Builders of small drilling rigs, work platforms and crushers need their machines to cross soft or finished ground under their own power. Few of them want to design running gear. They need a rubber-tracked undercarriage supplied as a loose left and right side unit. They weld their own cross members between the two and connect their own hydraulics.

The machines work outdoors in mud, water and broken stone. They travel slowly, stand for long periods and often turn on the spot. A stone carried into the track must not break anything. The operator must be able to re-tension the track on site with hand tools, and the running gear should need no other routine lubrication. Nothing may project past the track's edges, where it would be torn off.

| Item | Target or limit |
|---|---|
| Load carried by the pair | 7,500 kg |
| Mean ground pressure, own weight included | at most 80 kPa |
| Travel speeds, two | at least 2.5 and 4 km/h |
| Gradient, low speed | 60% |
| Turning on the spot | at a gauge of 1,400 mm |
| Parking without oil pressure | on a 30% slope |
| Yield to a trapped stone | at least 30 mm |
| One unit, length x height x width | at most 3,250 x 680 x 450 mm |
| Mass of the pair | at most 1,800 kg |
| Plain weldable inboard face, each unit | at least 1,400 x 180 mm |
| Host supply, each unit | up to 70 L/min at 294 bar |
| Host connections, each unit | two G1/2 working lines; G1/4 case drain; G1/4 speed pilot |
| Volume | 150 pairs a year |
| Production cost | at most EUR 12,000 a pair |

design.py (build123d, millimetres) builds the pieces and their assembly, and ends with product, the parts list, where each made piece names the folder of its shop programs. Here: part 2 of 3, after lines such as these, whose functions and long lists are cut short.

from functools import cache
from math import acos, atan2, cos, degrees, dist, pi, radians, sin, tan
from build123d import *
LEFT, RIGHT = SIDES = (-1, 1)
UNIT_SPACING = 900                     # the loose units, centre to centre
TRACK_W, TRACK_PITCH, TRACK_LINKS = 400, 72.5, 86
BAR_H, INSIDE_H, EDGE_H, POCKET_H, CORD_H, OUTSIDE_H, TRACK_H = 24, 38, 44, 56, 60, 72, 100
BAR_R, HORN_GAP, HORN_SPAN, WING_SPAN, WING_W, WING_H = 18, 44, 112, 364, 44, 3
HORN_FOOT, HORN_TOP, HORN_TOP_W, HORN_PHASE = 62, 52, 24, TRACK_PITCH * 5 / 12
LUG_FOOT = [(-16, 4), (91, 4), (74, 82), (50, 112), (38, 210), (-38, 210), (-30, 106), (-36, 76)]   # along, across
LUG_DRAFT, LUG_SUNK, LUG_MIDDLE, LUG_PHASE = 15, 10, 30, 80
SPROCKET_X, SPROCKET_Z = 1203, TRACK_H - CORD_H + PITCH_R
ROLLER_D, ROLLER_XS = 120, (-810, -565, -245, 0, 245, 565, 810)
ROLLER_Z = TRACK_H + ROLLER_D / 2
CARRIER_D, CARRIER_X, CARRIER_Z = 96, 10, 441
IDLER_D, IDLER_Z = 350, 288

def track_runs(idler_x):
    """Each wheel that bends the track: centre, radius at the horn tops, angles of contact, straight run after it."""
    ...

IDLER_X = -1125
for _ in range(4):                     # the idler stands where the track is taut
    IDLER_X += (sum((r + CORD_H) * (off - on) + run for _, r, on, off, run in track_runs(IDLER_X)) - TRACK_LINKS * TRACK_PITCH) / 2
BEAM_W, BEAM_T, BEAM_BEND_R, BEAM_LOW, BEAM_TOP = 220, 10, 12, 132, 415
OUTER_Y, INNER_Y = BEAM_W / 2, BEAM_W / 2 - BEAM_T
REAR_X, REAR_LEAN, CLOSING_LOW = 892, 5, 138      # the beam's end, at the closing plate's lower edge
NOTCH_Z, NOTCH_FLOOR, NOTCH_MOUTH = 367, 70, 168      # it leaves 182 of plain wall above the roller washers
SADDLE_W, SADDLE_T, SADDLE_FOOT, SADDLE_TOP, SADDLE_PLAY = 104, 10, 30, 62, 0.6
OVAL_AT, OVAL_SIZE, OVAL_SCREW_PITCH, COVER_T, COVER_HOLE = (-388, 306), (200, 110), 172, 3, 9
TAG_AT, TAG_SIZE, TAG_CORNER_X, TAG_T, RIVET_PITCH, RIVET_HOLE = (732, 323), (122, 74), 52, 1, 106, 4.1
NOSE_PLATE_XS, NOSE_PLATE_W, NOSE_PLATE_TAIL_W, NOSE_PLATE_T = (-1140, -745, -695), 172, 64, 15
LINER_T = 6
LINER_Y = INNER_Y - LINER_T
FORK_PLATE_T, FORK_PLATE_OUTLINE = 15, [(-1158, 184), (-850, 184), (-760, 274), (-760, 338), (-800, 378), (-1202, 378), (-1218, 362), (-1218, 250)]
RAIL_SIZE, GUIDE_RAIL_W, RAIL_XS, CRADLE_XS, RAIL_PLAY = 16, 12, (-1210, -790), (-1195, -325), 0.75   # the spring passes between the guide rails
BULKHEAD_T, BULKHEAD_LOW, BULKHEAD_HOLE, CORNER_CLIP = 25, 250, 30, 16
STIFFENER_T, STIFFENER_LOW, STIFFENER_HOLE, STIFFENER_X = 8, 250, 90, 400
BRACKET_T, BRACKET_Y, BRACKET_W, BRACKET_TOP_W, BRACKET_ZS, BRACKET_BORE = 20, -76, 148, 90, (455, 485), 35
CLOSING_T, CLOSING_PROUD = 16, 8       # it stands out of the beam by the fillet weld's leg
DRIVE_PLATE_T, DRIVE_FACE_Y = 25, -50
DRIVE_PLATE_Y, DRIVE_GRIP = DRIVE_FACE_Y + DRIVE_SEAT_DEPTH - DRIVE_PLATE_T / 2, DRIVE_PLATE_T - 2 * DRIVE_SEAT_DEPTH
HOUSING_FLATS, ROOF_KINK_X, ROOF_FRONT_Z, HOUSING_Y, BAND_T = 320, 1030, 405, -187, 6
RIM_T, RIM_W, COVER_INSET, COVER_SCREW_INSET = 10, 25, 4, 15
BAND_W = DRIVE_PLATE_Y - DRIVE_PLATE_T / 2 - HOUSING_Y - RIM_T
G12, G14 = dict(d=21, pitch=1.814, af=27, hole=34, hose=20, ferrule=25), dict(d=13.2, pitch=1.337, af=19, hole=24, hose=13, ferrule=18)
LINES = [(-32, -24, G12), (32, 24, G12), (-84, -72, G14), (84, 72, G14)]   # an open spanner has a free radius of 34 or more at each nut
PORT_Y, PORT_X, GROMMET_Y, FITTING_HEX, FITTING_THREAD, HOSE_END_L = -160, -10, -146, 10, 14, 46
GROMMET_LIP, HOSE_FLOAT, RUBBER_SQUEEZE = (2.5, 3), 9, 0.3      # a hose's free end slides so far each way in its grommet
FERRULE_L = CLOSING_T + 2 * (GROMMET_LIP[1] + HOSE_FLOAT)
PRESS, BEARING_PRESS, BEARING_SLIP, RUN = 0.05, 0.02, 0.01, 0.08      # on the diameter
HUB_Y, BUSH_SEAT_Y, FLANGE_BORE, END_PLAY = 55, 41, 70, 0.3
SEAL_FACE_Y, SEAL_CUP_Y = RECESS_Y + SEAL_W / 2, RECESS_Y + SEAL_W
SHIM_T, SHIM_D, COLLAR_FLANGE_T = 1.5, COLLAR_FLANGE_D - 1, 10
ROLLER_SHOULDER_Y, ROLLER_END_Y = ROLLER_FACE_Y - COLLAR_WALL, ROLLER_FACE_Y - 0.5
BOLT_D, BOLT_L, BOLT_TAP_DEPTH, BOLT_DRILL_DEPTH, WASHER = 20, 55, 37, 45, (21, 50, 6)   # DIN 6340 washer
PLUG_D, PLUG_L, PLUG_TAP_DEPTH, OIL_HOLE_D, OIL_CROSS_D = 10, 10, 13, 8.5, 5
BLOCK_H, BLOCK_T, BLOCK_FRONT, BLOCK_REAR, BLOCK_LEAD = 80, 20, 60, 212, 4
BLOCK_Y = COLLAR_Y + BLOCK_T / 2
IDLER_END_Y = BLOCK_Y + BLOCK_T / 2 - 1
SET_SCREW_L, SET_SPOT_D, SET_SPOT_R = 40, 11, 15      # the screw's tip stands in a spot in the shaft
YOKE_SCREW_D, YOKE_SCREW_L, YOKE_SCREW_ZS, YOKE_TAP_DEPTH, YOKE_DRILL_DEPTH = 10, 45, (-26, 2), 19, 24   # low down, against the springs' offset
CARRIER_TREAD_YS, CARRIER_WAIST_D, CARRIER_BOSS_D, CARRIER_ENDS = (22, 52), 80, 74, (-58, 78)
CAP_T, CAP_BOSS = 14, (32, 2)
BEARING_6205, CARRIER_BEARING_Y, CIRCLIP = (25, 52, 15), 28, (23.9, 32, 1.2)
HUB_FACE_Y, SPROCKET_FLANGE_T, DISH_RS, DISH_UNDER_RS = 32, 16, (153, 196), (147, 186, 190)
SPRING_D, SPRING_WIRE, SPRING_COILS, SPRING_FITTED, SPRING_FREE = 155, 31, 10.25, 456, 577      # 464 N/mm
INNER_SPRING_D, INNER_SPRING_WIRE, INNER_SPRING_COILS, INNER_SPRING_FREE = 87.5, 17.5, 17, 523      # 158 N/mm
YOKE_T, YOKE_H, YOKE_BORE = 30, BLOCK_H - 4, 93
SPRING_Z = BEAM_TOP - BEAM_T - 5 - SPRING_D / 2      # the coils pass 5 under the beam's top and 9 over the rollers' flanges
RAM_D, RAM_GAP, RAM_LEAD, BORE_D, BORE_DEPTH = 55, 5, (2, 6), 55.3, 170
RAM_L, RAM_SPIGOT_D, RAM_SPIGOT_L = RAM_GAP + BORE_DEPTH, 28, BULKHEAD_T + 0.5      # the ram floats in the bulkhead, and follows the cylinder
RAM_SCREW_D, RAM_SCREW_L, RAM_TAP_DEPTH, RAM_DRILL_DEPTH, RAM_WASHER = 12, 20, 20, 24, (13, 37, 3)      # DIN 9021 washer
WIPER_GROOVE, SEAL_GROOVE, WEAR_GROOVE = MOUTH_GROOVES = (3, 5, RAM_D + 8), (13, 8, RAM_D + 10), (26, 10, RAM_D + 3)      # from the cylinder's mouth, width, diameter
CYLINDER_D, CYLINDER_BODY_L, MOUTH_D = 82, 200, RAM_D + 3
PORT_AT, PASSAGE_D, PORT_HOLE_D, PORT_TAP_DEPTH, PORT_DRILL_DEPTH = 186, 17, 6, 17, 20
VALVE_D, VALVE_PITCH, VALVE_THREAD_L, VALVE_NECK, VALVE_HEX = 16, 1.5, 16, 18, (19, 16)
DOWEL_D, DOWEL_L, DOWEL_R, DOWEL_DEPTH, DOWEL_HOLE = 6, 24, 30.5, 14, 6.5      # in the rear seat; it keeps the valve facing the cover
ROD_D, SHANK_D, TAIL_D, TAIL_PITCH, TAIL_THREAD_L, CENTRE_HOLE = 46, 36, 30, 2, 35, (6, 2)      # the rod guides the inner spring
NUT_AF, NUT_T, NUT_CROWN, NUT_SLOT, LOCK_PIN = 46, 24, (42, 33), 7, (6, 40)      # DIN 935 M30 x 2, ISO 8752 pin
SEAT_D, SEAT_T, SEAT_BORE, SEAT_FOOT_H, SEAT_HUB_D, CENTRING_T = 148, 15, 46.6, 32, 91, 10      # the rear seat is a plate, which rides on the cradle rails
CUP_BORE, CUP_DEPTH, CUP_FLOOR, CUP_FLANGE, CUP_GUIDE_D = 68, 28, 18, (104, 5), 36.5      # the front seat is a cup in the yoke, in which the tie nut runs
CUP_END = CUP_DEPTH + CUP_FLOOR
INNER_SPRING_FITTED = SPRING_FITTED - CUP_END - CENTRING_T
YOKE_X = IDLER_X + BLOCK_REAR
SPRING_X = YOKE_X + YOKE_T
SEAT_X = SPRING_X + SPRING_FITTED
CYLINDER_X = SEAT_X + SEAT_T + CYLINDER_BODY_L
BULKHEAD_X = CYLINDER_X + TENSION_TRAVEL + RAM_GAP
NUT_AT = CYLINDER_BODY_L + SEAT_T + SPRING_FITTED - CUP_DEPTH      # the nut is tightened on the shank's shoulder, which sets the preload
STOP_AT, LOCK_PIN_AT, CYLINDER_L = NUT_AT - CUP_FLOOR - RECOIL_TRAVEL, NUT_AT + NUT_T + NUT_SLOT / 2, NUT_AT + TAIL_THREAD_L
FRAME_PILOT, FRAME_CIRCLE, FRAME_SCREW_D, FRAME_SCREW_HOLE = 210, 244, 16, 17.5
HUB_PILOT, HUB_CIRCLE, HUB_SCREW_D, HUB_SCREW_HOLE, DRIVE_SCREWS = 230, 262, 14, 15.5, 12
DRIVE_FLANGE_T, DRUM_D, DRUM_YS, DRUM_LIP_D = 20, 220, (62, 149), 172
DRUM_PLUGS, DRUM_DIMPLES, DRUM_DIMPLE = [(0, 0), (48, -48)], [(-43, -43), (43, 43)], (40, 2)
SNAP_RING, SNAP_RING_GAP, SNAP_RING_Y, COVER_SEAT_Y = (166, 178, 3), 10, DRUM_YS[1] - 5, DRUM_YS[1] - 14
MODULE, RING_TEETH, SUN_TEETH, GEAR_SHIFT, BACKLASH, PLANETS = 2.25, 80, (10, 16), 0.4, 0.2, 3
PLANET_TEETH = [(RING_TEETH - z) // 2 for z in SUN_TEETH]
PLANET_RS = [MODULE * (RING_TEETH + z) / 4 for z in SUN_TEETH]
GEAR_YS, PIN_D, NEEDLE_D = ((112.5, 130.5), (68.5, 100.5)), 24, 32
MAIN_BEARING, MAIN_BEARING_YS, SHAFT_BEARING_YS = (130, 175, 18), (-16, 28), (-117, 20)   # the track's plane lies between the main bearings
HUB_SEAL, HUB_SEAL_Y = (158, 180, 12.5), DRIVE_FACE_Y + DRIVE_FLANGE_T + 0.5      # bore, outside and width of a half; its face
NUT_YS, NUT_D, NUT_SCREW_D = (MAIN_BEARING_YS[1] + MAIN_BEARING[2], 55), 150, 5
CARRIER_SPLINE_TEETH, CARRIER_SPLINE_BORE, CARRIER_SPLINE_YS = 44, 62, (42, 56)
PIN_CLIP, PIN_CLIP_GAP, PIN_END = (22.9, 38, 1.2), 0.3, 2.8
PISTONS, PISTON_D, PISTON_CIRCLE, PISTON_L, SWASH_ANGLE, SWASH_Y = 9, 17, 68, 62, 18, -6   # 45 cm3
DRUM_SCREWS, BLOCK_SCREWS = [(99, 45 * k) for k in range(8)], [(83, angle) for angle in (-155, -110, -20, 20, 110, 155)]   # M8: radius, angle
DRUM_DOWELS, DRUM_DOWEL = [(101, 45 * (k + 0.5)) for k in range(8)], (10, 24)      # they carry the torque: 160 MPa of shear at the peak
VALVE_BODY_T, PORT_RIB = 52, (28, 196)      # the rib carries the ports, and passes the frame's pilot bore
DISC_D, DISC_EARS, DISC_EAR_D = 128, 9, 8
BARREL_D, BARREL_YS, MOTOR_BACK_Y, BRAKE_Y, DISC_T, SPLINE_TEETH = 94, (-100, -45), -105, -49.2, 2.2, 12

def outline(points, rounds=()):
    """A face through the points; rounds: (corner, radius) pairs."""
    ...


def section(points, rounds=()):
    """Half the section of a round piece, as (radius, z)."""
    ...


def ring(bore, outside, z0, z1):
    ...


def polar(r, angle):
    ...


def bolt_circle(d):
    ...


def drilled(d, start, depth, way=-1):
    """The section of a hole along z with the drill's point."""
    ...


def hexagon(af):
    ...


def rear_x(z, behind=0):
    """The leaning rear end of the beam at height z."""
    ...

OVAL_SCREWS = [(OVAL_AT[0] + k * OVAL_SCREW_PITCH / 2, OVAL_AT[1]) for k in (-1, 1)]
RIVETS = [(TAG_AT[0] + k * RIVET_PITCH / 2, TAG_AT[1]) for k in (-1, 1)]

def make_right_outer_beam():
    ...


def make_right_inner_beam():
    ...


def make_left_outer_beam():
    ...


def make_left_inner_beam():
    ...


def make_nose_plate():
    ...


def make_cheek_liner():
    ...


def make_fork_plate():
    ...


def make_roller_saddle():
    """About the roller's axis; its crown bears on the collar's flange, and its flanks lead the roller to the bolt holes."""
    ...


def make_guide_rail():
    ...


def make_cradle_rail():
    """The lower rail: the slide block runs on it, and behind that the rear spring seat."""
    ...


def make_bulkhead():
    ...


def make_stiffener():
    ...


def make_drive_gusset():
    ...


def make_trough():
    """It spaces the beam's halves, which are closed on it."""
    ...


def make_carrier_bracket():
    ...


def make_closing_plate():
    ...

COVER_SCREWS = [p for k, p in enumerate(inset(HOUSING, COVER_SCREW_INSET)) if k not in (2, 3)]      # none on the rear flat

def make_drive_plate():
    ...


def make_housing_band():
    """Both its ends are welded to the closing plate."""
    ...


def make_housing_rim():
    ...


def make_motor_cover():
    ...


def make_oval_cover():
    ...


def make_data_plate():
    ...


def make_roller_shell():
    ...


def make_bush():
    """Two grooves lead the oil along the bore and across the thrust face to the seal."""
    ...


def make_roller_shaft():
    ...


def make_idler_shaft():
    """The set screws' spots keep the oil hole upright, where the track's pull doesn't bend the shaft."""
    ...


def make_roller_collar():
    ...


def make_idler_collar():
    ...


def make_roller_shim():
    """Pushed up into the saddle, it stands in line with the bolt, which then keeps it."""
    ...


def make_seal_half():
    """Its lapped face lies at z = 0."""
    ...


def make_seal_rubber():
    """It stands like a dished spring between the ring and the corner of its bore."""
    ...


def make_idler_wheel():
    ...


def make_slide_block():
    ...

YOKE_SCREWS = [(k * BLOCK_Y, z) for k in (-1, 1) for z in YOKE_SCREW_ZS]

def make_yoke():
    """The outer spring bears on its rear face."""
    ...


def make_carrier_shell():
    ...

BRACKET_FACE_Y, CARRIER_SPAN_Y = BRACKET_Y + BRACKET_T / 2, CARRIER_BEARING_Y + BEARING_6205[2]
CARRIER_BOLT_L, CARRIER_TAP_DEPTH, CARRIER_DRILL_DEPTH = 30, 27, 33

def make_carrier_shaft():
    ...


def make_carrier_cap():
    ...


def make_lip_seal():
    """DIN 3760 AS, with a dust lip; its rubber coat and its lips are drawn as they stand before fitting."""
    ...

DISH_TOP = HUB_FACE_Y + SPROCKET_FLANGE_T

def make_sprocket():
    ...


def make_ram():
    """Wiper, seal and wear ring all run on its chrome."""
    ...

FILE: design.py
TAIL_RELIEF, PASSAGE_DEPTH = (TAIL_D - 3, 5), PORT_AT + PORT_HOLE_D / 2      # relief: diameter, width
CYLINDER = [(BORE_D / 2, WIPER_GROOVE[0] + 1), (MOUTH_D / 2, WIPER_GROOVE[0] + 1), (MOUTH_D / 2, 0, 0.5), (CYLINDER_D / 2, 0, 1), (CYLINDER_D / 2, CYLINDER_BODY_L),
            (ROD_D / 2, CYLINDER_BODY_L), (ROD_D / 2, STOP_AT, 0.5), (SHANK_D / 2, STOP_AT), (SHANK_D / 2, NUT_AT, 0.5), (TAIL_D / 2, NUT_AT),
            (TAIL_D / 2, CYLINDER_L, 1.5), (0, CYLINDER_L), (0, BORE_DEPTH), (BORE_D / 2, BORE_DEPTH)]


def make_grease_cylinder():
    """Its rod is the springs' tie bolt."""
    port, dowel = Plane((CYLINDER_D / 2, 0, PORT_AT), (0, 1, 0), (1, 0, 0)), Plane((-DOWEL_R, 0, CYLINDER_BODY_L))
    with BuildPart() as cylinder:
        revolve(section(CYLINDER))
        for start, width, d in MOUTH_GROOVES:
            revolve(section(ring(RAM_D, d, start, start + width)), mode=Mode.SUBTRACT)
        revolve(section(ring(TAIL_RELIEF[0], TAIL_D + 2, NUT_AT, NUT_AT + TAIL_RELIEF[1])), mode=Mode.SUBTRACT)
        revolve(drilled(CENTRE_HOLE[0], CYLINDER_L, CENTRE_HOLE[1]), mode=Mode.SUBTRACT)
        revolve(drilled(PASSAGE_D, 0, PASSAGE_DEPTH, 1), mode=Mode.SUBTRACT)
        for d, depth in ((VALVE_D, PORT_TAP_DEPTH), (VALVE_D - VALVE_PITCH, PORT_DRILL_DEPTH), (PORT_HOLE_D, CYLINDER_D / 2)):      # M16 x 1.5, with the valve's seat
            revolve(port * drilled(d, 0, depth), Axis(port.origin, port.z_dir), mode=Mode.SUBTRACT)
        revolve(dowel * drilled(DOWEL_D, 0, DOWEL_DEPTH + 1), Axis(dowel.origin, dowel.z_dir), mode=Mode.SUBTRACT)
        with Locations(Plane((TAIL_D / 2, 0, LOCK_PIN_AT), z_dir=(1, 0, 0))):
            Hole(LOCK_PIN[0] / 2, TAIL_D)
    return cylinder.part


# the outer spring's end lies at z = 0, and the yoke below it; the inner spring bears on the cup's end
CUP_MOUTH = -YOKE_T - CUP_FLANGE[1]
FRONT_SEAT = [(CUP_BORE / 2, CUP_MOUTH, 1), (CUP_FLANGE[0] / 2, CUP_MOUTH, 0.5), (CUP_FLANGE[0] / 2, -YOKE_T), (SEAT_HUB_D / 2, -YOKE_T), (SEAT_HUB_D / 2, CUP_END, 2),
              (CUP_GUIDE_D / 2, CUP_END, 0.5), (CUP_GUIDE_D / 2, CUP_DEPTH, 0.5), (CUP_BORE / 2, CUP_DEPTH)]


def make_front_seat():
    with BuildPart() as seat:
        revolve(section(FRONT_SEAT))
    return seat.part


def make_rear_seat():
    """About the spring's axis; its feet have the slide blocks' width and level."""
    end, sole = BLOCK_Y + BLOCK_T / 2, IDLER_Z - BLOCK_H / 2 - SPRING_Z
    side = [(end, sole), (end, sole + SEAT_FOOT_H), (SEAT_D / 2, 0)]
    with BuildPart() as seat:
        with BuildSketch():
            Circle(SEAT_D / 2)
            Polygon(*side, *[(-y, z) for y, z in side[::-1]], align=None)
        extrude(amount=SEAT_T / 2, both=True)
        Hole(SEAT_BORE / 2)
        with Locations((-DOWEL_R, 0)):
            Hole(DOWEL_HOLE / 2)
    return seat.part


def make_centring_ring():
    """It centres the outer spring on the rear seat; the inner spring bears on it."""
    return make_ring(SEAT_BORE, SEAT_HUB_D, -CENTRING_T / 2, CENTRING_T / 2)


def make_recoil_spring():
    return make_ring(SPRING_D - 2 * SPRING_WIRE, SPRING_D, 0, SPRING_FITTED)


def make_inner_recoil_spring():
    return make_ring(INNER_SPRING_D - 2 * INNER_SPRING_WIRE, INNER_SPRING_D, 0, INNER_SPRING_FITTED)


def make_ram_seal():
    """A U-cup, open toward the grease; its lips are drawn as they stand before fitting."""
    start, width, d = SEAL_GROOVE
    heel, mouth, inner, outer = start + 0.5, start + width - 0.5, RAM_D / 2, d / 2
    with BuildPart() as seal:
        revolve(section([(outer, heel, 0.5), (inner + 0.2, heel, 0.5), (inner - 0.9, mouth - 0.8), (inner + 0.6, mouth), (outer - 3.2, mouth - 3.5),
                         (outer - 2, mouth - 3.5), (outer - 1.4, mouth), (outer, mouth)]))
    return seal.part


def make_ram_wiper():
    """Its lip points out of the mouth, and is drawn as it stands before fitting."""
    (start, width, d), inner = WIPER_GROOVE, RAM_D / 2
    with BuildPart() as wiper:
        revolve(section([(d / 2, start), (d / 2, start + width), (inner + 0.3, start + width), (inner + 0.3, start + 1), (inner - 0.5, 0.5), (inner + 0.5, 0.5), (MOUTH_D / 2, start)]))
    return wiper.part


def make_grease_valve():
    """A check valve with a DIN 71412 nipple. Its cone seats in the cylinder; half a turn back lets grease out."""
    (af, height), seat = VALVE_HEX, -PORT_DRILL_DEPTH
    top, cone = VALVE_NECK + height, seat - (VALVE_D - VALVE_PITCH - PORT_HOLE_D) / 2 * tan(radians(20))
    with BuildPart() as valve:
        revolve(section([(0, cone), (PORT_HOLE_D / 2, cone), (6, seat), (6, -VALVE_THREAD_L), (VALVE_D / 2, -VALVE_THREAD_L, 1), (VALVE_D / 2, top),
                         (4, top), (4, top + 6), (2.4, top + 7), (2.4, top + 9), (3.25, top + 10.5), (2, top + 13), (0, top + 13)]))
        extrude(Plane.XY.offset(VALVE_NECK) * hexagon(af), height)
    return valve.part


# ================================================================ standard parts
def make_ring(bore, outside, z0, z1, edge=0):
    with BuildPart() as part:
        revolve(section([(*p, edge) if edge else p for p in ring(bore, outside, z0, z1)]))
    return part.part


def make_bearing_ring(size, outer):
    """The outer ring of a ball bearing, or the inner one with the balls' track."""
    bore, outside, width = size
    mean, ball = (bore + outside) / 4, (outside - bore) / 7
    with BuildPart() as part:
        if outer:
            revolve(section([(mean + 0.6 * ball, 0), (outside / 2, 0, 1), (outside / 2, width, 1), (mean + 0.6 * ball, width)]))
        else:
            revolve(section([(bore / 2, 0, 1), (mean - 0.6 * ball, 0), (mean - 0.6 * ball, width), (bore / 2, width, 1)]))
        with BuildSketch(Plane.XZ):
            with Locations((mean, width / 2)):
                Circle(ball + 0.03 * outer)
        revolve(mode=Mode.SUBTRACT if outer else Mode.ADD)
    return part.part


def make_castle_nut():
    """DIN 935."""
    crown, height = NUT_CROWN
    with BuildPart() as nut:
        extrude(hexagon(NUT_AF), height)
        revolve(section([(TAIL_D / 2, 0), (NUT_AF / 2, 0), (0.6 * NUT_AF, 0.06 * NUT_AF), (0.6 * NUT_AF, NUT_T), (crown / 2, NUT_T), (crown / 2, height), (TAIL_D / 2, height)]), mode=Mode.INTERSECT)
        with BuildSketch(Plane.XY.offset(NUT_T)):
            with PolarLocations(0, 3):
                Rectangle(NUT_AF, NUT_SLOT)
        extrude(amount=height, mode=Mode.SUBTRACT)
    return nut.part


def make_pin(d, length):
    """ISO 2338."""
    with BuildPart() as pin:
        revolve(section([(0, 0), (d / 2, 0, 0.5), (d / 2, length, 0.5), (0, length)]))
    return pin.part


def make_hex_bolt(d, length, af, height):
    """ISO 4017."""
    with BuildPart() as bolt:
        extrude(hexagon(af), height)
        revolve(section([(0, 0), (0.6 * af, 0), (0.6 * af, height - 0.06 * af), (af / 2, height), (0, height)]), mode=Mode.INTERSECT)
        revolve(section([(0, 0), (0, -length), (d / 2, -length, 0.6), (d / 2, 0)]))
    return bolt.part


def make_cap_screw(d, length, key):
    """ISO 4762."""
    with BuildPart() as screw:
        revolve(section([(0, -length), (d / 2, -length, 0.6), (d / 2, 0), (0.75 * d, 0), (0.75 * d, d, d / 10), (0, d)]))
        extrude(Plane.XY.offset(d) * hexagon(key), -0.55 * d, mode=Mode.SUBTRACT)
    return screw.part


def make_button_screw():
    """ISO 7380 M8 x 12."""
    with BuildPart() as screw:
        revolve(section([(0, -12), (4, -12, 0.6), (4, 0), (7, 0), (7, 0.7), (5.8, 2.6), (3.1, 4.4), (0, 4.4)], [((5.8, 2.6), 6)]))
        extrude(Plane.XY.offset(4.4) * hexagon(5), -2.8, mode=Mode.SUBTRACT)
    return screw.part


def make_set_screw(length):
    """ISO 4026 M10."""
    with BuildPart() as screw:
        revolve(section([(0, -length), (PLUG_D / 2, -length, 0.6), (PLUG_D / 2, 0), (0, 0)]))
        extrude(hexagon(5), -4, mode=Mode.SUBTRACT)
    return screw.part


def make_rivet():
    grip = BEAM_T + TAG_T
    with BuildPart() as rivet:
        revolve(section([(0, 2.4), (2.4, 2), (3.5, 0), (2, 0), (2, -grip), (3.5, -grip), (2.4, -grip - 2), (0, -grip - 2.4)]))
    return rivet.part


def make_hose_stud(size):
    """A male end, crimped on the hose; the host's hose is screwed on above the hexagon."""
    ferrule, top = size["ferrule"] / 2, FITTING_HEX + FITTING_THREAD
    with BuildPart() as stud:
        revolve(section([(0, -FERRULE_L), (ferrule, -FERRULE_L, 1), (ferrule, 0), (size["d"] / 2, 0), (size["d"] / 2, top, 1), (0, top)]))
        extrude(hexagon(size["af"]), FITTING_HEX)
        revolve(section(ring(0, size["hose"], -FERRULE_L, -FITTING_HEX)), mode=Mode.SUBTRACT)
        Hole(size["d"] / 4)
    return stud.part


def make_grommet(size):
    """The plate's front face lies at z = 0. Its slit is left out."""
    (over, t), bore, hole = GROMMET_LIP, size["ferrule"] / 2 - RUBBER_SQUEEZE, size["hole"] / 2
    with BuildPart() as grommet:
        revolve(section([(bore, -CLOSING_T - t), (hole + over, -CLOSING_T - t, 1), (hole + over, -CLOSING_T), (hole, -CLOSING_T), (hole, 0), (hole + over, 0), (hole + over, t, 1), (bore, t, 1)]))
    return grommet.part


def make_hose_end(size):
    """A swivel nut and the ferrule that is crimped on the hose; the cone seats at z = 0."""
    with BuildPart() as end:
        extrude(Plane.XY.offset(2 - FITTING_THREAD) * hexagon(size["af"]), FITTING_THREAD + 4)
        revolve(section([(0, 0), (size["d"] / 2 - 2, 0), (size["d"] / 2 - 2, 12), (size["ferrule"] / 2, 12, 1), (size["ferrule"] / 2, HOSE_END_L, 1), (0, HOSE_END_L)]))
        revolve(section(ring(0, size["d"], -FITTING_THREAD, 0)), mode=Mode.SUBTRACT)
        revolve(section(ring(0, size["hose"], 16, HOSE_END_L)), mode=Mode.SUBTRACT)
        Hole(size["d"] / 4, HOSE_END_L)
    return end.part


# ================================================================ track (bought)
RUNS = track_runs(IDLER_X)


def track_station(s):
    """On the horn tops, s along the cords from under the sprocket: x runs along the track, z outward. And the radius of the wheel that it wraps."""
    s %= TRACK_LINKS * TRACK_PITCH
    for (x, z), r, on, off, run in RUNS:
        arc = (r + CORD_H) * (off - on)
        if s <= arc + run + 1e-3:
            angle = min(on + s / (r + CORD_H), off)
            out, along = Vector(cos(angle), 0, sin(angle)), Vector(-sin(angle), 0, cos(angle))
            return Location(Plane(Vector(x, 0, z) + out * r + along * max(s - arc, 0), along, out)), r * (s < arc and off - on > 1)
        s -= arc + run


def track_band(profile):
    """A section (across, depth) carried once round the loop."""
    with BuildPart() as band:
        for (x, z), r, on, off, run in RUNS:
            face = lambda a: Plane((x + r * cos(a), 0, z + r * sin(a)), (0, 1, 0), (sin(a), 0, -cos(a))) * outline(profile)
            revolve(face(on), Axis((x, 0, z), (0, -1, 0)), degrees(off - on))
            extrude(face(off), run, dir=(-sin(off), 0, cos(off)))
    return band.part


def track_core():
    """A forged core: the drive bar between two guide horns, and its wings."""
    foot, inner = INSIDE_H + 4, HORN_GAP / 2
    with BuildPart() as core:
        for k in (-1, 1):
            extrude(Plane.YZ * outline([(k * (inner + 0.5), foot), (k * (inner + 3), 0), (k * (inner + 3 + HORN_TOP_W), 0), (k * (HORN_SPAN / 2 - 1), foot)]), HORN_FOOT, both=True)
        extrude(Plane.XZ * outline([(-HORN_FOOT / 2, foot), (-HORN_TOP / 2, 0), (HORN_TOP / 2, 0), (HORN_FOOT / 2, foot)]), HORN_SPAN, both=True, mode=Mode.INTERSECT)
        for k in (-1, 1):              # the wings show as low ridges under the rubber
            wing = [(HORN_SPAN / 2 - 8, INSIDE_H - WING_H), (WING_SPAN / 2, EDGE_H - WING_H), (WING_SPAN / 2 + 8, EDGE_H + 3), (HORN_SPAN / 2 - 8, EDGE_H + 3)]
            extrude(Plane.YZ * outline([(k * y, h) for y, h in wing]), WING_W / 2, both=True)
        with Locations((0, 0, BAR_H + BAR_R)):
            Cylinder(BAR_R, HORN_GAP + 10, rotation=(90, 0, 0))
    return core.part


@cache
def track_lug(way, wheel_r=0):
    """A tread lug about its middle, on the +y or -y side; on a wheel its face follows the curve."""
    with BuildPart() as lug:
        foot = outline([(s - LUG_MIDDLE, way * y) for s, y in LUG_FOOT[::way]])
        extrude(Plane.XY.offset(OUTSIDE_H - LUG_SUNK) * foot, TRACK_H - OUTSIDE_H + LUG_SUNK, taper=LUG_DRAFT)
        split(bisect_by=Plane((0, way * (TRACK_W / 2 - 0.5), OUTSIDE_H - LUG_SUNK), z_dir=(0, -way * 5, -1)))
        if wheel_r:
            with Locations((0, 0, -wheel_r)):
                Cylinder(wheel_r + TRACK_H, 2 * TRACK_W, rotation=(90, 0, 0), mode=Mode.INTERSECT)
    return lug.part


def make_track():
    half = [(HORN_GAP / 2, POCKET_H), (HORN_GAP / 2, INSIDE_H), (HORN_SPAN / 2, INSIDE_H), (TRACK_W / 2, EDGE_H), (TRACK_W / 2, OUTSIDE_H)]
    carcass, core, features = track_band(half + [(-y, h) for y, h in half[::-1]]), track_core(), []
    for k in range(TRACK_LINKS):
        place, wheel_r = track_station(k * TRACK_PITCH + LUG_PHASE)
        lug = place * track_lug(1 - 2 * (k % 2), wheel_r)
        if min(corner.Z for corner in lug.vertices()) < -0.01:      # the floor flattens a lug under the first roller
            lug = split(lug, Plane.XY)
        features += [lug, track_station(k * TRACK_PITCH + HORN_PHASE)[0] * core]
    with BuildPart() as track:
        add([carcass] + features, clean=False)
    return track.part


# ================================================================ travel drive (bought), its inside
def gear_sketch(teeth, shift, tip=1.0, root=1.25, backlash=BACKLASH):
    """Involute teeth, 20 degrees, one on +x."""
    pitch_r, pressure = MODULE * teeth / 2, radians(20)
    base, low, high = pitch_r * cos(pressure), pitch_r + MODULE * (shift - root), pitch_r + MODULE * (shift + tip)
    involute = lambda r: tan(acos(base / r)) - acos(base / r)
    half = lambda r: degrees((MODULE * (pi / 2 + 2 * shift * tan(pressure)) - backlash) / (2 * pitch_r) + involute(pitch_r) - involute(max(r, base)))
    foot, edges = max(low, base), []
    for k in range(teeth):
        at = lambda r, way, k=k: polar(r, 360 * k / teeth + way * half(r))
        edges += [Edge.make_three_point_arc(*[at(r, way) for r in (foot, (foot + high) / 2, high)]) for way in (-1, 1)]
        edges += [Edge.make_line(at(high, -1), at(high, 1)), Edge.make_line(at(low, 1), at(low, -1, k + 1))]
        edges += [Edge.make_line(at(low, way), at(foot, way)) for way in (-1, 1) if low < foot]
    return Face(Wire(edges))


def spline(teeth, play=0):
    """Stub teeth."""
    return gear_sketch(teeth, 0, 0.5 + play, 0.4 - play, -play)


def disc_ears(d, play=0):
    """The round ears of a brake disc, or their grooves, on a circle between the pistons."""
    with BuildSketch() as ears:
        with PolarLocations(d / 2, DISC_EARS, 180 / DISC_EARS):
            Circle(DISC_EAR_D / 2 + play)
    return ears.sketch


def make_drive_spindle():
    flange, seat, pilot = DRIVE_FACE_Y + DRIVE_FLANGE_T, MAIN_BEARING[0] / 2, (FRAME_PILOT - RUN) / 2
    seal_floor, (socket, end) = HUB_SEAL_Y - HUB_SEAL[2], CARRIER_SPLINE_YS
    with BuildSketch() as socket_sketch:
        add(spline(CARRIER_SPLINE_TEETH, 0.02))
        Circle(CARRIER_SPLINE_BORE / 2 - 1, mode=Mode.SUBTRACT)
    with BuildPart() as spindle:
        revolve(section([(76, MOTOR_BACK_Y), (92, MOTOR_BACK_Y), (92, -72), (pilot, -72, 2), (pilot, DRIVE_FACE_Y), (136, DRIVE_FACE_Y, 1), (136, flange, 1),
                         (HUB_SEAL[1] / 2, flange), (HUB_SEAL[1] / 2, seal_floor), (71, seal_floor), (71, MAIN_BEARING_YS[0]), (seat, MAIN_BEARING_YS[0]), (seat, end),
                         (17.5, end), (17.5, 44), (14, 44), (14, 37), (22, 37), (22, 35), (26, 35), (26, 20), (52, 20), (52, BRAKE_Y), (DISC_D / 2, BRAKE_Y), (DISC_D / 2, -72), (76, -72)]))
        extrude(Plane.XY.offset(socket) * socket_sketch.sketch, end - socket, dir=(0, 0, 1), mode=Mode.SUBTRACT)
        extrude(Plane.XY.offset(BRAKE_Y) * disc_ears(DISC_D, 0.1), BRAKE_Y + 72, dir=(0, 0, -1), mode=Mode.SUBTRACT)
        with Locations(*[(*p, flange) for p in bolt_circle(FRAME_CIRCLE)]):
            Hole(FRAME_SCREW_D / 2, DRIVE_FLANGE_T)
        with Locations(*[(*polar(*p), MOTOR_BACK_Y) for p in BLOCK_SCREWS]):
            Hole(4, 22)
    return spindle.part


def make_valve_block():
    """The motor's end cover, with the counterbalance spool and the four port adapters."""
    with BuildPart() as block:
        revolve(section([(0, -126), (92, -126, 3), (92, MOTOR_BACK_Y), (26, MOTOR_BACK_Y), (26, -117), (22, -117), (22, -119), (0, -119)]))
        with Locations(*[Pos(*polar(*p), -126) * Rot(180, 0, 0) for p in BLOCK_SCREWS]):
            CounterBoreHole(4.5, 6.5, 8, 22)
        with BuildSketch(Plane.XY.offset(-126)):
            with Locations((PORT_X + 39, 0)):
                RectangleRounded(78, 136, 4)
            with Locations((PORT_X + PORT_RIB[0] / 2, 0)):
                RectangleRounded(*PORT_RIB, 4)
        extrude(amount=-VALVE_BODY_T)
        extrude(Plane((36, 0, PORT_Y), (1, 0, 0), (0, 1, 0)) * hexagon(30), 84, both=True)
        for rise, _, size in LINES:
            port = Plane((PORT_X, rise, PORT_Y), (0, 0, 1), (-1, 0, 0))
            extrude(port * hexagon(size["af"]), FITTING_HEX)
            with Locations(port):
                Cylinder(size["d"] / 2, FITTING_HEX + FITTING_THREAD, align=(Align.CENTER, Align.CENTER, Align.MIN))
                Hole(size["d"] / 4, FITTING_HEX + FITTING_THREAD)
    return block.part


def make_valve_plate():
    """Its lands lie at the swash plate's dead centres, on x."""
    with BuildPart() as plate:
        revolve(section(ring(BEARING_6205[1], BARREL_D, MOTOR_BACK_Y, BARREL_YS[0])))
        with BuildSketch(Plane.XY.offset(MOTOR_BACK_Y)):
            for start in (25, 205):
                SlotArc(Edge.make_circle(PISTON_CIRCLE / 2, start_angle=start, end_angle=start + 130), 8)
        extrude(amount=10, mode=Mode.SUBTRACT)
    return plate.part


def make_swash_plate():
    with BuildPart() as plate:
        revolve(section([(18, -30), (52, -30), (52, 20), (27, 20), (27, 19.5), (18, 19.5)]))
        split(bisect_by=Plane((0, 0, SWASH_Y), z_dir=(-sin(radians(SWASH_ANGLE)), 0, cos(radians(SWASH_ANGLE)))))
    return plate.part


PISTON_ANGLES = [360 * k / PISTONS for k in range(PISTONS)]


def piston_y(angle):
    """The centre of a piston's ball nose as it bears on the swash plate."""
    return SWASH_Y + polar(PISTON_CIRCLE / 2, angle)[0] * tan(radians(SWASH_ANGLE)) - PISTON_D / 2 / cos(radians(SWASH_ANGLE))


def make_motor_piston():
    with BuildPart() as piston:
        revolve(section([(0, PISTON_D / 2), (PISTON_D / 2, PISTON_D / 2), (PISTON_D / 2, -PISTON_L), (5, -PISTON_L), (5, -15), (0, -15)], [((PISTON_D / 2, PISTON_D / 2), PISTON_D / 2 - 0.01)]))
    return piston.part


def make_motor_barrel():
    with BuildPart() as barrel:
        revolve(section(ring(0, BARREL_D, *BARREL_YS)))
        extrude(Plane.XY.offset(BARREL_YS[0]) * spline(SPLINE_TEETH, 0.02), BARREL_YS[1] - BARREL_YS[0], dir=(0, 0, 1), mode=Mode.SUBTRACT)
        extrude(Plane.XY.offset(BARREL_YS[1]) * disc_ears(BARREL_D, 0.1), BARREL_YS[1] - BRAKE_Y + 10 * DISC_T, dir=(0, 0, -1), mode=Mode.SUBTRACT)
        with Locations((0, 0, BARREL_YS[1])):
            with PolarLocations(PISTON_CIRCLE / 2, PISTONS):
                CounterBoreHole(4, (PISTON_D + RUN) / 2, 47)
    return barrel.part


def make_motor_shaft():
    seat = (BEARING_6205[0] + BEARING_PRESS) / 2
    with BuildPart() as shaft:
        revolve(section([(0, SHAFT_BEARING_YS[0]), (seat, SHAFT_BEARING_YS[0], 1), (seat, 36), (9, 38), (9, GEAR_YS[0][0]), (0, GEAR_YS[0][0])]))
        extrude(Plane.XY.offset(BARREL_YS[0]) * spline(SPLINE_TEETH), BARREL_YS[1] - BARREL_YS[0], dir=(0, 0, 1))
        extrude(Plane.XY.offset(GEAR_YS[0][0]) * sun_turn(0) * gear_sketch(SUN_TEETH[0], GEAR_SHIFT, tip=0.9), GEAR_YS[0][1] - GEAR_YS[0][0], dir=(0, 0, 1))
    return shaft.part


def make_brake_disc(bore, outside, ears_on):
    """A steel disc has its ears in the spindle, a friction disc in the barrel."""
    with BuildPart() as disc:
        with BuildSketch():
            Circle(outside / 2)
            Circle(bore / 2, mode=Mode.SUBTRACT)
            add(disc_ears(ears_on))
        extrude(amount=-DISC_T)
    return disc.part


def make_brake_piston():
    face = BRAKE_Y - 9 * DISC_T
    with BuildPart() as piston:
        revolve(section([(49, face), (64, face), (64, -76), (76, -76), (76, -98), (49, -98)]))
    return piston.part


def make_brake_spring():
    with BuildPart() as spring:
        revolve(section([(52, -98), (75.9, MOTOR_BACK_Y + 3), (75.9, MOTOR_BACK_Y), (52, -101)]))
    return spring.part


def make_drive_hub():
    seat, flange, pilot = MAIN_BEARING[1] / 2, HUB_FACE_Y - DRIVE_FLANGE_T, (HUB_PILOT - RUN) / 2
    rib, nose, seal_floor = (MAIN_BEARING_YS[0] + MAIN_BEARING[2], MAIN_BEARING_YS[1]), HUB_SEAL_Y + 0.5, HUB_SEAL_Y + HUB_SEAL[2]
    with BuildPart() as hub:
        revolve(section([(HUB_SEAL[1] / 2, nose), (108, nose), (108, flange), (143, flange, 1), (143, HUB_FACE_Y, 1), (pilot, HUB_FACE_Y), (pilot, DRUM_YS[0], 2),
                         (seat, DRUM_YS[0]), (seat, rib[1]), (seat - 4, rib[1]), (seat - 4, rib[0]), (seat, rib[0]), (seat, seal_floor), (HUB_SEAL[1] / 2, seal_floor)]))
        with Locations(*[Pos(*polar(*p), nose) * Rot(180, 0, 0) for p in DRUM_SCREWS]):
            CounterBoreHole(4.5, 7, DRUM_YS[0] - 13 - nose)
        with Locations(*[(*polar(*p), DRUM_YS[0]) for p in DRUM_DOWELS]):
            Hole(DRUM_DOWEL[0] / 2, DRUM_DOWEL[1] / 2)
        with Locations(*[(*p, HUB_FACE_Y) for p in bolt_circle(HUB_CIRCLE)]):
            Hole(HUB_SCREW_D / 2, DRIVE_FLANGE_T)
    return hub.part


def make_bearing_nut():
    """A set screw locks it on the spindle's thread."""
    with BuildPart() as nut:
        revolve(section([(*p, 1) for p in ring(MAIN_BEARING[0], NUT_D, *NUT_YS)]))
        with Locations(Plane((NUT_D / 2, 0, sum(NUT_YS) / 2), z_dir=(1, 0, 0))):
            Hole(NUT_SCREW_D / 2, NUT_D / 2)
    return nut.part


def make_ring_gear():
    """The cover comes in from outside, on to a lip, and a snap ring holds it."""
    (start, end), bore, (_, groove, width) = DRUM_YS, DRUM_LIP_D / 2, SNAP_RING
    with BuildPart() as drum:
        revolve(section([(80, start), (DRUM_D / 2, start), (DRUM_D / 2, end), (bore, end, 1), (bore, SNAP_RING_Y + width), (groove / 2, SNAP_RING_Y + width),
                         (groove / 2, SNAP_RING_Y), (bore, SNAP_RING_Y), (bore, COVER_SEAT_Y), (80, COVER_SEAT_Y)], [((DRUM_D / 2, end), 7)]))
        extrude(Plane.XY.offset(start) * gear_sketch(RING_TEETH, -GEAR_SHIFT, 1.25, 0.9, -BACKLASH), COVER_SEAT_Y - 3 - start, dir=(0, 0, 1), mode=Mode.SUBTRACT)
        with Locations(*[(*polar(*p), start) for p in DRUM_SCREWS]):
            Hole(4, 22)
        with Locations(*[Pos(*polar(*p), start) * Rot(180, 0, 0) for p in DRUM_DOWELS]):
            Hole(DRUM_DOWEL[0] / 2, DRUM_DOWEL[1] / 2 + 1)
    return drum.part


def make_end_cover():
    face, rim, boss, stop = DRUM_YS[1] - 1, DRUM_LIP_D / 2, SNAP_RING[0] / 2 - 1, GEAR_YS[0][1] + 0.5
    with BuildPart() as cover:
        revolve(section([(0, stop), (13, stop), (13, COVER_SEAT_Y), (rim, COVER_SEAT_Y, 0.5), (rim, SNAP_RING_Y), (boss, SNAP_RING_Y), (boss, face, 0.5), (0, face)]))
        with Locations(*[(*p, face) for p in DRUM_PLUGS]):
            CounterBoreHole(8, 12, 3, 15)
        with Locations(*[(*p, face) for p in DRUM_DIMPLES]):
            Hole(DRUM_DIMPLE[0] / 2, DRUM_DIMPLE[1])
    return cover.part


def make_snap_ring():
    bore, outside, width = SNAP_RING
    with BuildPart() as snap:
        with BuildSketch(Plane.XY.offset(SNAP_RING_Y)):
            Circle(outside / 2)
            Circle(bore / 2, mode=Mode.SUBTRACT)
            with Locations((0, -bore / 2)):
                Rectangle(SNAP_RING_GAP, bore, mode=Mode.SUBTRACT)
        extrude(amount=width)
    return snap.part


def make_drum_plug():
    with BuildPart() as plug:
        revolve(section([(0, -10), (8, -10), (8, 0), (10.5, 0), (10.5, 3, 0.8), (0, 3)]))
        extrude(Plane.XY.offset(3) * hexagon(8), -6, mode=Mode.SUBTRACT)
    return plug.part


def make_planet(stage):
    with BuildPart() as planet:
        extrude(Plane.XY.offset(GEAR_YS[stage][0]) * gear_sketch(PLANET_TEETH[stage], -GEAR_SHIFT), GEAR_YS[stage][1] - GEAR_YS[stage][0], dir=(0, 0, 1))
        Hole(NEEDLE_D / 2, 2 * DRUM_YS[1])
    return planet.part


def make_second_sun():
    with BuildPart() as sun:
        extrude(Plane.XY.offset(GEAR_YS[1][0]) * sun_turn(1) * gear_sketch(SUN_TEETH[1], GEAR_SHIFT, tip=0.9), GEAR_YS[0][0] - 0.5 - GEAR_YS[1][0], dir=(0, 0, 1))
        Hole(10, 2 * DRUM_YS[1])
    return sun.part


def make_planet_carrier(stage):
    """The first is splined on the second sun's teeth, the second into the spindle. Circlips keep the planets on their pins."""
    (low, high), t, clip = GEAR_YS[stage], (8, 12)[stage], GEAR_YS[stage][1] + PIN_CLIP_GAP
    with BuildPart() as pin:
        revolve(section(ring(0, PIN_D, low - 0.5, high + PIN_END)))
        revolve(section(ring(PIN_CLIP[0], PIN_D, clip, clip + PIN_CLIP[2])), mode=Mode.SUBTRACT)
    with BuildPart() as carrier:
        revolve(section(ring(26, 2 * PLANET_RS[stage] + 40, low - 0.5 - t, low - 0.5)))
        if stage == 0:
            extrude(sun_turn(1) * gear_sketch(SUN_TEETH[1], GEAR_SHIFT, tip=0.9), low, dir=(0, 0, 1), mode=Mode.SUBTRACT)
        else:
            extrude(Plane.XY.offset(CARRIER_SPLINE_YS[1]) * spline(CARRIER_SPLINE_TEETH), CARRIER_SPLINE_YS[1] - CARRIER_SPLINE_YS[0], dir=(0, 0, -1))
            revolve(section(ring(0, CARRIER_SPLINE_BORE, *CARRIER_SPLINE_YS)), mode=Mode.SUBTRACT)
        with PolarLocations(PLANET_RS[stage], PLANETS):
            add(pin.part)
    return carrier.part


def planet_place(stage, k):
    """Planet k, turned into mesh with the ring gear."""
    angle = 360 * k / PLANETS
    return Location(polar(PLANET_RS[stage], angle), angle - angle * RING_TEETH / PLANET_TEETH[stage])


def sun_turn(stage):
    """Half a tooth where the planets show the sun a tooth."""
    return Rot(0, 0, 180 / SUN_TEETH[stage] * (PLANET_TEETH[stage] % 2 == 0))


# ================================================================ places
def point(side, x, y, z):
    return (x, side * (UNIT_SPACING / 2 + y), z)


def across(side, x, z, y=0, way=1):
    """For a round piece whose z points outboard (way = -1: inboard)."""
    return Pos(point(side, x, y, z)) * Rot(-90 * side * way, 0, 0)


def along(side, x, z, y=0, way=1):
    """For a piece whose z points to the rear (way = -1: forward), and its x outboard."""
    return Location(Plane(point(side, x, y, z), (0, side, 0), (way, 0, 0)))


def upright(side, x, y, z):
    """For a plate drawn as (x, z)."""
    return Pos(point(side, x, y, z)) * Rot(90, 0, 0)


def crosswise(side, x, z=0, lean=0):
    """For a plate drawn as (y, z)."""
    return Location(Plane(point(side, x, 0, z), (0, side, 0), (side * cos(radians(lean)), 0, side * sin(radians(lean)))))


def closing_place(side):
    dx, dz = polar(CLOSING_T / 2, REAR_LEAN)
    return crosswise(side, REAR_X + dx, CLOSING_LOW + dz, REAR_LEAN)


def grommet_place(side, rise):
    """On the closing plate's front face, z forward."""
    z = SPROCKET_Z + rise
    return Location(Plane(point(side, rear_x(z), GROMMET_Y, z), (0, 1, 0), (-cos(radians(REAR_LEAN)), 0, -sin(radians(REAR_LEAN)))))


def hose_places(side, port, rise):
    """The swivel end on the drive and the free stud in its grommet; z points forward."""
    at_port = Location(Plane(point(side, SPROCKET_X + PORT_X - FITTING_HEX - FITTING_THREAD, PORT_Y, SPROCKET_Z + port), (0, 1, 0), (-1, 0, 0)))
    return at_port, grommet_place(side, rise) * Pos(0, 0, GROMMET_LIP[1] + HOSE_FLOAT)


if __name__ == "__main__":
    FLIP = Rot(180, 0, 0)
    ENDS = (Location(), FLIP)
    drives = [across(s, SPROCKET_X, SPROCKET_Z) for s in SIDES]
    hubs = [at * Rot(0, 0, 90 * (s + 1)) for s, at in zip(SIDES, drives)]
    sprockets = [at * Rot(0, 0, -s * 7 * 360 / DRIVE_SCREWS) for s, at in zip(SIDES, hubs)]      # seven screws on, its teeth meet the cores
    rollers = [across(s, x, ROLLER_Z) for s in SIDES for x in ROLLER_XS]
    idlers = [across(s, IDLER_X, IDLER_Z) for s in SIDES]
    carriers = [across(s, CARRIER_X, CARRIER_Z) for s in SIDES]
    rams = [along(s, BULKHEAD_X, SPRING_Z, way=-1) for s in SIDES]

    cylinders = [along(s, CYLINDER_X, SPRING_Z, way=-1) for s in SIDES]
    bracket_backs = [across(s, CARRIER_X, CARRIER_Z, BRACKET_Y - BRACKET_T / 2, -1) for s in SIDES]
    ROLLER_PLUG_Y = ROLLER_END_Y - BOLT_DRILL_DEPTH - 3
    wheel_ends = [at * end for at in rollers + idlers for end in ENDS]
    RAIL_DZ = (BLOCK_H + RAIL_SIZE) / 2 + RAIL_PLAY

    track, nose_plate, liner, rail, cradle_rail = make_track(), make_nose_plate(), make_cheek_liner(), make_guide_rail(), make_cradle_rail()
    bulkhead, stiffener, trough, bracket, fork_plate = make_bulkhead(), make_stiffener(), make_trough(), make_carrier_bracket(), make_fork_plate()
    closing_plate, drive_plate, band, rim = make_closing_plate(), make_drive_plate(), make_housing_band(), make_housing_rim()
    motor_cover, oval_cover, data_plate = make_motor_cover(), make_oval_cover(), make_data_plate()
    shell, bush, roller_shaft, roller_collar = make_roller_shell(), make_bush(), make_roller_shaft(), make_roller_collar()
    saddle, shim, seal_half, seal_rubber = make_roller_saddle(), make_roller_shim(), make_seal_half(), make_seal_rubber()
    idler, idler_shaft, idler_collar, block, yoke = make_idler_wheel(), make_idler_shaft(), make_idler_collar(), make_slide_block(), make_yoke()
    carrier_shell, carrier_shaft, carrier_cap, sprocket = make_carrier_shell(), make_carrier_shaft(), make_carrier_cap(), make_sprocket()
    ram, cylinder, front_seat, rear_seat, spring = make_ram(), make_grease_cylinder(), make_front_seat(), make_rear_seat(), make_recoil_spring()
    inner_spring, centring_ring = make_inner_recoil_spring(), make_centring_ring()
    (start, width, d), ram_seal, wiper = WEAR_GROOVE, make_ram_seal(), make_ram_wiper()
    wear_ring = make_ring(RAM_D, d, start + 0.25, start + width - 0.25, 0.6)
    valve, tie_nut, rivet, button = make_grease_valve(), make_castle_nut(), make_rivet(), make_button_screw()
    lock_pin, dowel = make_ring(0.6 * LOCK_PIN[0], LOCK_PIN[0] + PRESS, -LOCK_PIN[1] / 2, LOCK_PIN[1] / 2, 0.4), make_pin(DOWEL_D, DOWEL_L)
    ram_screw, ram_washer = make_hex_bolt(RAM_SCREW_D, RAM_SCREW_L, 18, 7.5), make_ring(*RAM_WASHER[:2], 0, RAM_WASHER[2])
    (bolt, carrier_bolt), washer = (make_hex_bolt(BOLT_D, length, 30, 12.5) for length in (BOLT_L, CARRIER_BOLT_L)), make_ring(*WASHER[:2], 0, WASHER[2], 0.8)
    plug, set_screw, yoke_screw = make_set_screw(PLUG_L), make_set_screw(SET_SCREW_L), make_cap_screw(YOKE_SCREW_D, YOKE_SCREW_L, 8)
    frame_screw, hub_screw = make_cap_screw(FRAME_SCREW_D, 40, 14), make_cap_screw(HUB_SCREW_D, 35, 12)
    small_inner, small_outer = make_bearing_ring(BEARING_6205, False), make_bearing_ring(BEARING_6205, True)
    carrier_inner, carrier_outer = make_ring(BEARING_6205[0], 33.6, 0, BEARING_6205[2]), make_ring(34.2, BEARING_6205[1], 0, BEARING_6205[2], 0.3)
    lip_seal, gusset = make_lip_seal(), make_drive_gusset()
    circlip = make_ring(*CIRCLIP[:2], CARRIER_SPAN_Y, CARRIER_SPAN_Y + CIRCLIP[2])
    (big_stud, big_grommet, big_end), (small_stud, small_grommet, small_end) = ((make_hose_stud(z), make_grommet(z), make_hose_end(z)) for z in (G12, G14))
    spindle, valve_block, valve_plate, swash_plate = make_drive_spindle(), make_valve_block(), make_valve_plate(), make_swash_plate()
    motor_shaft, barrel, piston = make_motor_shaft(), make_motor_barrel(), make_motor_piston()
    brake_piston, brake_spring = make_brake_piston(), make_brake_spring()
    steel_disc, friction_disc = make_brake_disc(BARREL_D + 3, DISC_D, DISC_D), make_brake_disc(BARREL_D, DISC_D - 4, BARREL_D)
    hub, ring_gear, end_cover, drum_plug = make_drive_hub(), make_ring_gear(), make_end_cover(), make_drum_plug()
    main_inner, main_outer = make_bearing_ring(MAIN_BEARING, False), make_bearing_ring(MAIN_BEARING, True)
    bearing_nut, nut_screw, shaft_seal = make_bearing_nut(), make_pin(NUT_SCREW_D, (NUT_D - MAIN_BEARING[0]) / 2), make_ring(18, 35, 44, 51, 0.6)
    face_seal_fixed, face_seal_turning = (make_ring(*HUB_SEAL[:2], y, y + HUB_SEAL[2], 2) for y in (HUB_SEAL_Y - HUB_SEAL[2], HUB_SEAL_Y))
    drive_screw, drum_dowel, snap_ring = make_cap_screw(8, 30, 6), make_pin(*DRUM_DOWEL), make_snap_ring()
    pin_clip = make_ring(*PIN_CLIP[:2], PIN_CLIP_GAP, PIN_CLIP_GAP + PIN_CLIP[2])
    first_planet, second_planet, second_sun = make_planet(0), make_planet(1), make_second_sun()
    first_carrier, second_carrier = make_planet_carrier(0), make_planet_carrier(1)
    first_needles, second_needles = (make_ring(PIN_D + RUN, NEEDLE_D, *ys) for ys in GEAR_YS)

    assembly = Compound(children=[
        Pos(point(LEFT, 0, 0, 0)) * make_left_outer_beam(),  # Left outer beam-1
        Pos(point(LEFT, 0, 0, 0)) * make_left_inner_beam(),  # Left inner beam-1
        Pos(point(RIGHT, 0, 0, 0)) * make_right_outer_beam(),  # Right outer beam-1
        Pos(point(RIGHT, 0, 0, 0)) * make_right_inner_beam(),  # Right inner beam-1
        *[Pos(point(s, 0, 0, BEAM_TOP + NOSE_PLATE_T / 2)) * nose_plate for s in SIDES],  # Nose plate
        *[upright(s, 0, k * (INNER_Y - LINER_T / 2), 0) * liner for s in SIDES for k in (-1, 1)],  # Cheek liner
        *[upright(s, 0, k * (OUTER_Y + FORK_PLATE_T / 2), 0) * fork_plate for s in SIDES for k in (-1, 1)],  # Fork plate
        *[Pos(point(s, RAIL_XS[0], k * (LINER_Y - GUIDE_RAIL_W / 2), IDLER_Z + RAIL_DZ)) * rail for s in SIDES for k in (-1, 1)],  # Guide rail
        *[Pos(point(s, CRADLE_XS[0], k * (LINER_Y - RAIL_SIZE / 2), IDLER_Z - RAIL_DZ)) * cradle_rail for s in SIDES for k in (-1, 1)],  # Cradle rail
        *[upright(s, x, k * (LINER_Y - SADDLE_T / 2), ROLLER_Z) * saddle for s in SIDES for k in (-1, 1) for x in ROLLER_XS],  # Roller saddle
        *[crosswise(s, BULKHEAD_X + BULKHEAD_T / 2) * bulkhead for s in SIDES],  # Bulkhead
        *[crosswise(s, STIFFENER_X) * stiffener for s in SIDES],  # Stiffener
        *[upright(s, 0, DRIVE_PLATE_Y, 0) * gusset for s in SIDES],  # Drive gusset
        *[upright(s, CARRIER_X, 0, NOTCH_Z) * trough for s in SIDES],  # Trough
        *[upright(s, CARRIER_X, BRACKET_Y, CARRIER_Z) * bracket for s in SIDES],  # Carrier bracket
        *[closing_place(s) * closing_plate for s in SIDES],  # Closing plate
        *[upright(s, SPROCKET_X, DRIVE_PLATE_Y, SPROCKET_Z) * drive_plate for s in SIDES],  # Drive plate
        *[upright(s, SPROCKET_X, HOUSING_Y + RIM_T + BAND_W / 2, SPROCKET_Z) * band for s in SIDES],  # Housing band
        *[upright(s, SPROCKET_X, HOUSING_Y + RIM_T / 2, SPROCKET_Z) * rim for s in SIDES],  # Housing rim
        *[upright(s, SPROCKET_X, HOUSING_Y - COVER_T / 2, SPROCKET_Z) * motor_cover for s in SIDES],  # Motor cover
        *[upright(s, OVAL_AT[0], OUTER_Y + COVER_T / 2, OVAL_AT[1]) * oval_cover for s in SIDES],  # Oval cover
        *[across(s, x, z, OUTER_Y + COVER_T) * button for s in SIDES for x, z in OVAL_SCREWS],  # Oval cover screw with thread lock
        *[across(s, SPROCKET_X + x, SPROCKET_Z + z, HOUSING_Y - COVER_T, -1) * button for s in SIDES for x, z in COVER_SCREWS],  # Motor cover screw with thread lock
        *[upright(s, TAG_AT[0], OUTER_Y + TAG_T / 2, TAG_AT[1]) * data_plate for s in SIDES],  # Data plate
        *[across(s, x, z, OUTER_Y + TAG_T) * rivet for s in SIDES for x, z in RIVETS],  # Rivet
        *[at * shell for at in rollers],  # Roller shell
        *[at * roller_shaft for at in rollers],  # Roller shaft
        *[at * end * roller_collar for at in rollers for end in ENDS],  # Roller collar
        *[at * end * Pos(0, 0, LINER_Y - SHIM_T / 2) * shim for at in rollers for end in ENDS],  # Roller shim
        *[at * Pos(0, 0, BUSH_SEAT_Y) * bush for at in wheel_ends],  # Bush
        *[at * Pos(0, 0, SEAL_FACE_Y) * FLIP * seal_half for at in wheel_ends],  # Face seal turning half
        *[at * Pos(0, 0, SEAL_FACE_Y) * seal_half for at in wheel_ends],  # Face seal fixed half
        *[at * Pos(0, 0, SEAL_FACE_Y) * FLIP * seal_rubber for at in wheel_ends],  # Face seal turning rubber
        *[at * Pos(0, 0, SEAL_FACE_Y) * seal_rubber for at in wheel_ends],  # Face seal fixed rubber
        *[at * Pos(0, 0, y) * plug for group, y in ((rollers, ROLLER_PLUG_Y), (idlers, IDLER_END_Y), (carriers, CARRIER_ENDS[1] - 1)) for at in group],  # Oil plug with sealant
        *[at * washer for at in [at * end * Pos(0, 0, OUTER_Y) for at in rollers for end in ENDS] + bracket_backs],  # Roller washer
        *[at * end * Pos(0, 0, OUTER_Y + WASHER[2]) * bolt for at in rollers for end in ENDS],  # Roller bolt with thread lock
        *[at * carrier_shell for at in carriers],  # Carrier shell
        *[at * carrier_shaft for at in carriers],  # Carrier shaft
        *[at * end * Pos(0, 0, CARRIER_BEARING_Y) * carrier_inner for at in carriers for end in ENDS],  # Carrier bearing inner ring
        *[at * end * Pos(0, 0, CARRIER_BEARING_Y) * carrier_outer for at in carriers for end in ENDS],  # Carrier bearing outer ring
        *[at * lip_seal for at in carriers],  # Carrier lip seal
        *[at * circlip for at in carriers],  # Circlip
        *[at * Pos(0, 0, CARRIER_ENDS[1] - 1 - CAP_T) * carrier_cap for at in carriers],  # Carrier cap
        *[at * Pos(0, 0, WASHER[2]) * carrier_bolt for at in bracket_backs],  # Carrier bolt with thread lock
        *[at * idler for at in idlers],  # Idler wheel
        *[at * idler_shaft for at in idlers],  # Idler shaft
        *[at * end * idler_collar for at in idlers for end in ENDS],  # Idler collar
        *[upright(s, IDLER_X, k * BLOCK_Y, IDLER_Z) * block for s in SIDES for k in (1, -1)],  # Slide block
        *[at * end * Pos(-SET_SPOT_R - SET_SCREW_L, 0, BLOCK_Y) * Rot(0, -90, 0) * set_screw for at in idlers for end in ENDS],  # Set screw with thread lock
        *[crosswise(s, YOKE_X + YOKE_T / 2, IDLER_Z) * yoke for s in SIDES],  # Yoke
        *[along(s, YOKE_X + YOKE_T, IDLER_Z + z, y) * yoke_screw for s in SIDES for y, z in YOKE_SCREWS],  # Yoke screw with thread lock
        *[at * ram for at in rams],  # Ram
        *[at * Pos(0, 0, -RAM_SPIGOT_L) * FLIP * ram_washer for at in rams],  # Ram washer
        *[at * Pos(0, 0, -RAM_SPIGOT_L - RAM_WASHER[2]) * FLIP * ram_screw for at in rams],  # Ram screw with thread lock
        *[at * cylinder for at in cylinders],  # Grease cylinder
        *[at * wiper for at in cylinders],  # Ram wiper
        *[at * ram_seal for at in cylinders],  # Ram seal
        *[at * wear_ring for at in cylinders],  # Wear ring
        *[at * Pos(0, 0, NUT_AT) * tie_nut for at in cylinders],  # Tie nut with thread lock
        *[at * Pos(0, 0, LOCK_PIN_AT) * Rot(0, 90, 0) * lock_pin for at in cylinders],  # Tie nut pin
        *[at * Pos(-DOWEL_R, 0, CYLINDER_BODY_L - DOWEL_DEPTH) * dowel for at in cylinders],  # Seat dowel
        *[across(s, CYLINDER_X - PORT_AT, SPRING_Z, CYLINDER_D / 2) * valve for s in SIDES],  # Grease valve
        *[along(s, SPRING_X, SPRING_Z) * front_seat for s in SIDES],  # Front spring seat
        *[along(s, SPRING_X, SPRING_Z) * spring for s in SIDES],  # Recoil spring
        *[along(s, SPRING_X + CUP_END, SPRING_Z) * inner_spring for s in SIDES],  # Inner recoil spring
        *[along(s, SEAT_X - CENTRING_T / 2, SPRING_Z) * centring_ring for s in SIDES],  # Spring centring ring
        *[crosswise(s, SEAT_X + SEAT_T / 2, SPRING_Z) * rear_seat for s in SIDES],  # Rear spring seat
        *[at * sprocket for at in sprockets],  # Sprocket
        *[at * Pos(*p, DISH_TOP) * hub_screw for at in hubs for p in bolt_circle(HUB_CIRCLE)],  # Sprocket screw with thread lock
        *[at * Pos(*p, DRIVE_FACE_Y - DRIVE_GRIP) * FLIP * frame_screw for at in drives for p in bolt_circle(FRAME_CIRCLE)],  # Drive screw with thread lock
        *[Pos(point(s, 0, 0, 0)) * track for s in SIDES],  # Track
        *[at * spindle for at in drives],  # Drive spindle
        *[at * valve_block for at in drives],  # Drive valve block
        *[at * valve_plate for at in drives],  # Motor valve plate
        *[at * swash_plate for at in drives],  # Motor swash plate
        *[at * motor_shaft for at in drives],  # Motor shaft
        *[at * barrel for at in drives],  # Motor barrel
        *[at * Pos(*polar(PISTON_CIRCLE / 2, a), piston_y(a)) * piston for at in drives for a in PISTON_ANGLES],  # Motor piston
        *[at * Pos(0, 0, y) * small_inner for at in drives for y in SHAFT_BEARING_YS],  # Motor bearing inner ring
        *[at * Pos(0, 0, y) * small_outer for at in drives for y in SHAFT_BEARING_YS],  # Motor bearing outer ring
        *[at * shaft_seal for at in drives],  # Motor shaft seal
        *[at * Pos(0, 0, BRAKE_Y - k * DISC_T) * steel_disc for at in drives for k in (0, 2, 4, 6, 8)],  # Brake steel disc
        *[at * Pos(0, 0, BRAKE_Y - k * DISC_T) * friction_disc for at in drives for k in (1, 3, 5, 7)],  # Brake friction disc
        *[at * brake_piston for at in drives],  # Brake piston
        *[at * brake_spring for at in drives],  # Brake disc spring
        *[at * Pos(0, 0, y) * main_inner for at in drives for y in MAIN_BEARING_YS],  # Hub bearing inner ring
        *[at * Pos(0, 0, y) * main_outer for at in drives for y in MAIN_BEARING_YS],  # Hub bearing outer ring
        *[at * bearing_nut for at in drives],  # Hub bearing nut
        *[at * Pos(MAIN_BEARING[0] / 2, 0, sum(NUT_YS) / 2) * Rot(0, 90, 0) * nut_screw for at in drives],  # Hub nut set screw
        *[at * face_seal_fixed for at in drives],  # Hub seal fixed half
        *[at * face_seal_turning for at in drives],  # Hub seal turning half
        *[at * hub for at in hubs],  # Drive hub
        *[at * Pos(*polar(*p), DRUM_YS[0] - 13) * FLIP * drive_screw for at in hubs for p in DRUM_SCREWS],  # Drum screw
        *[at * Pos(*polar(*p), DRUM_YS[0] - DRUM_DOWEL[1] / 2) * drum_dowel for at in hubs for p in DRUM_DOWELS],  # Drum dowel
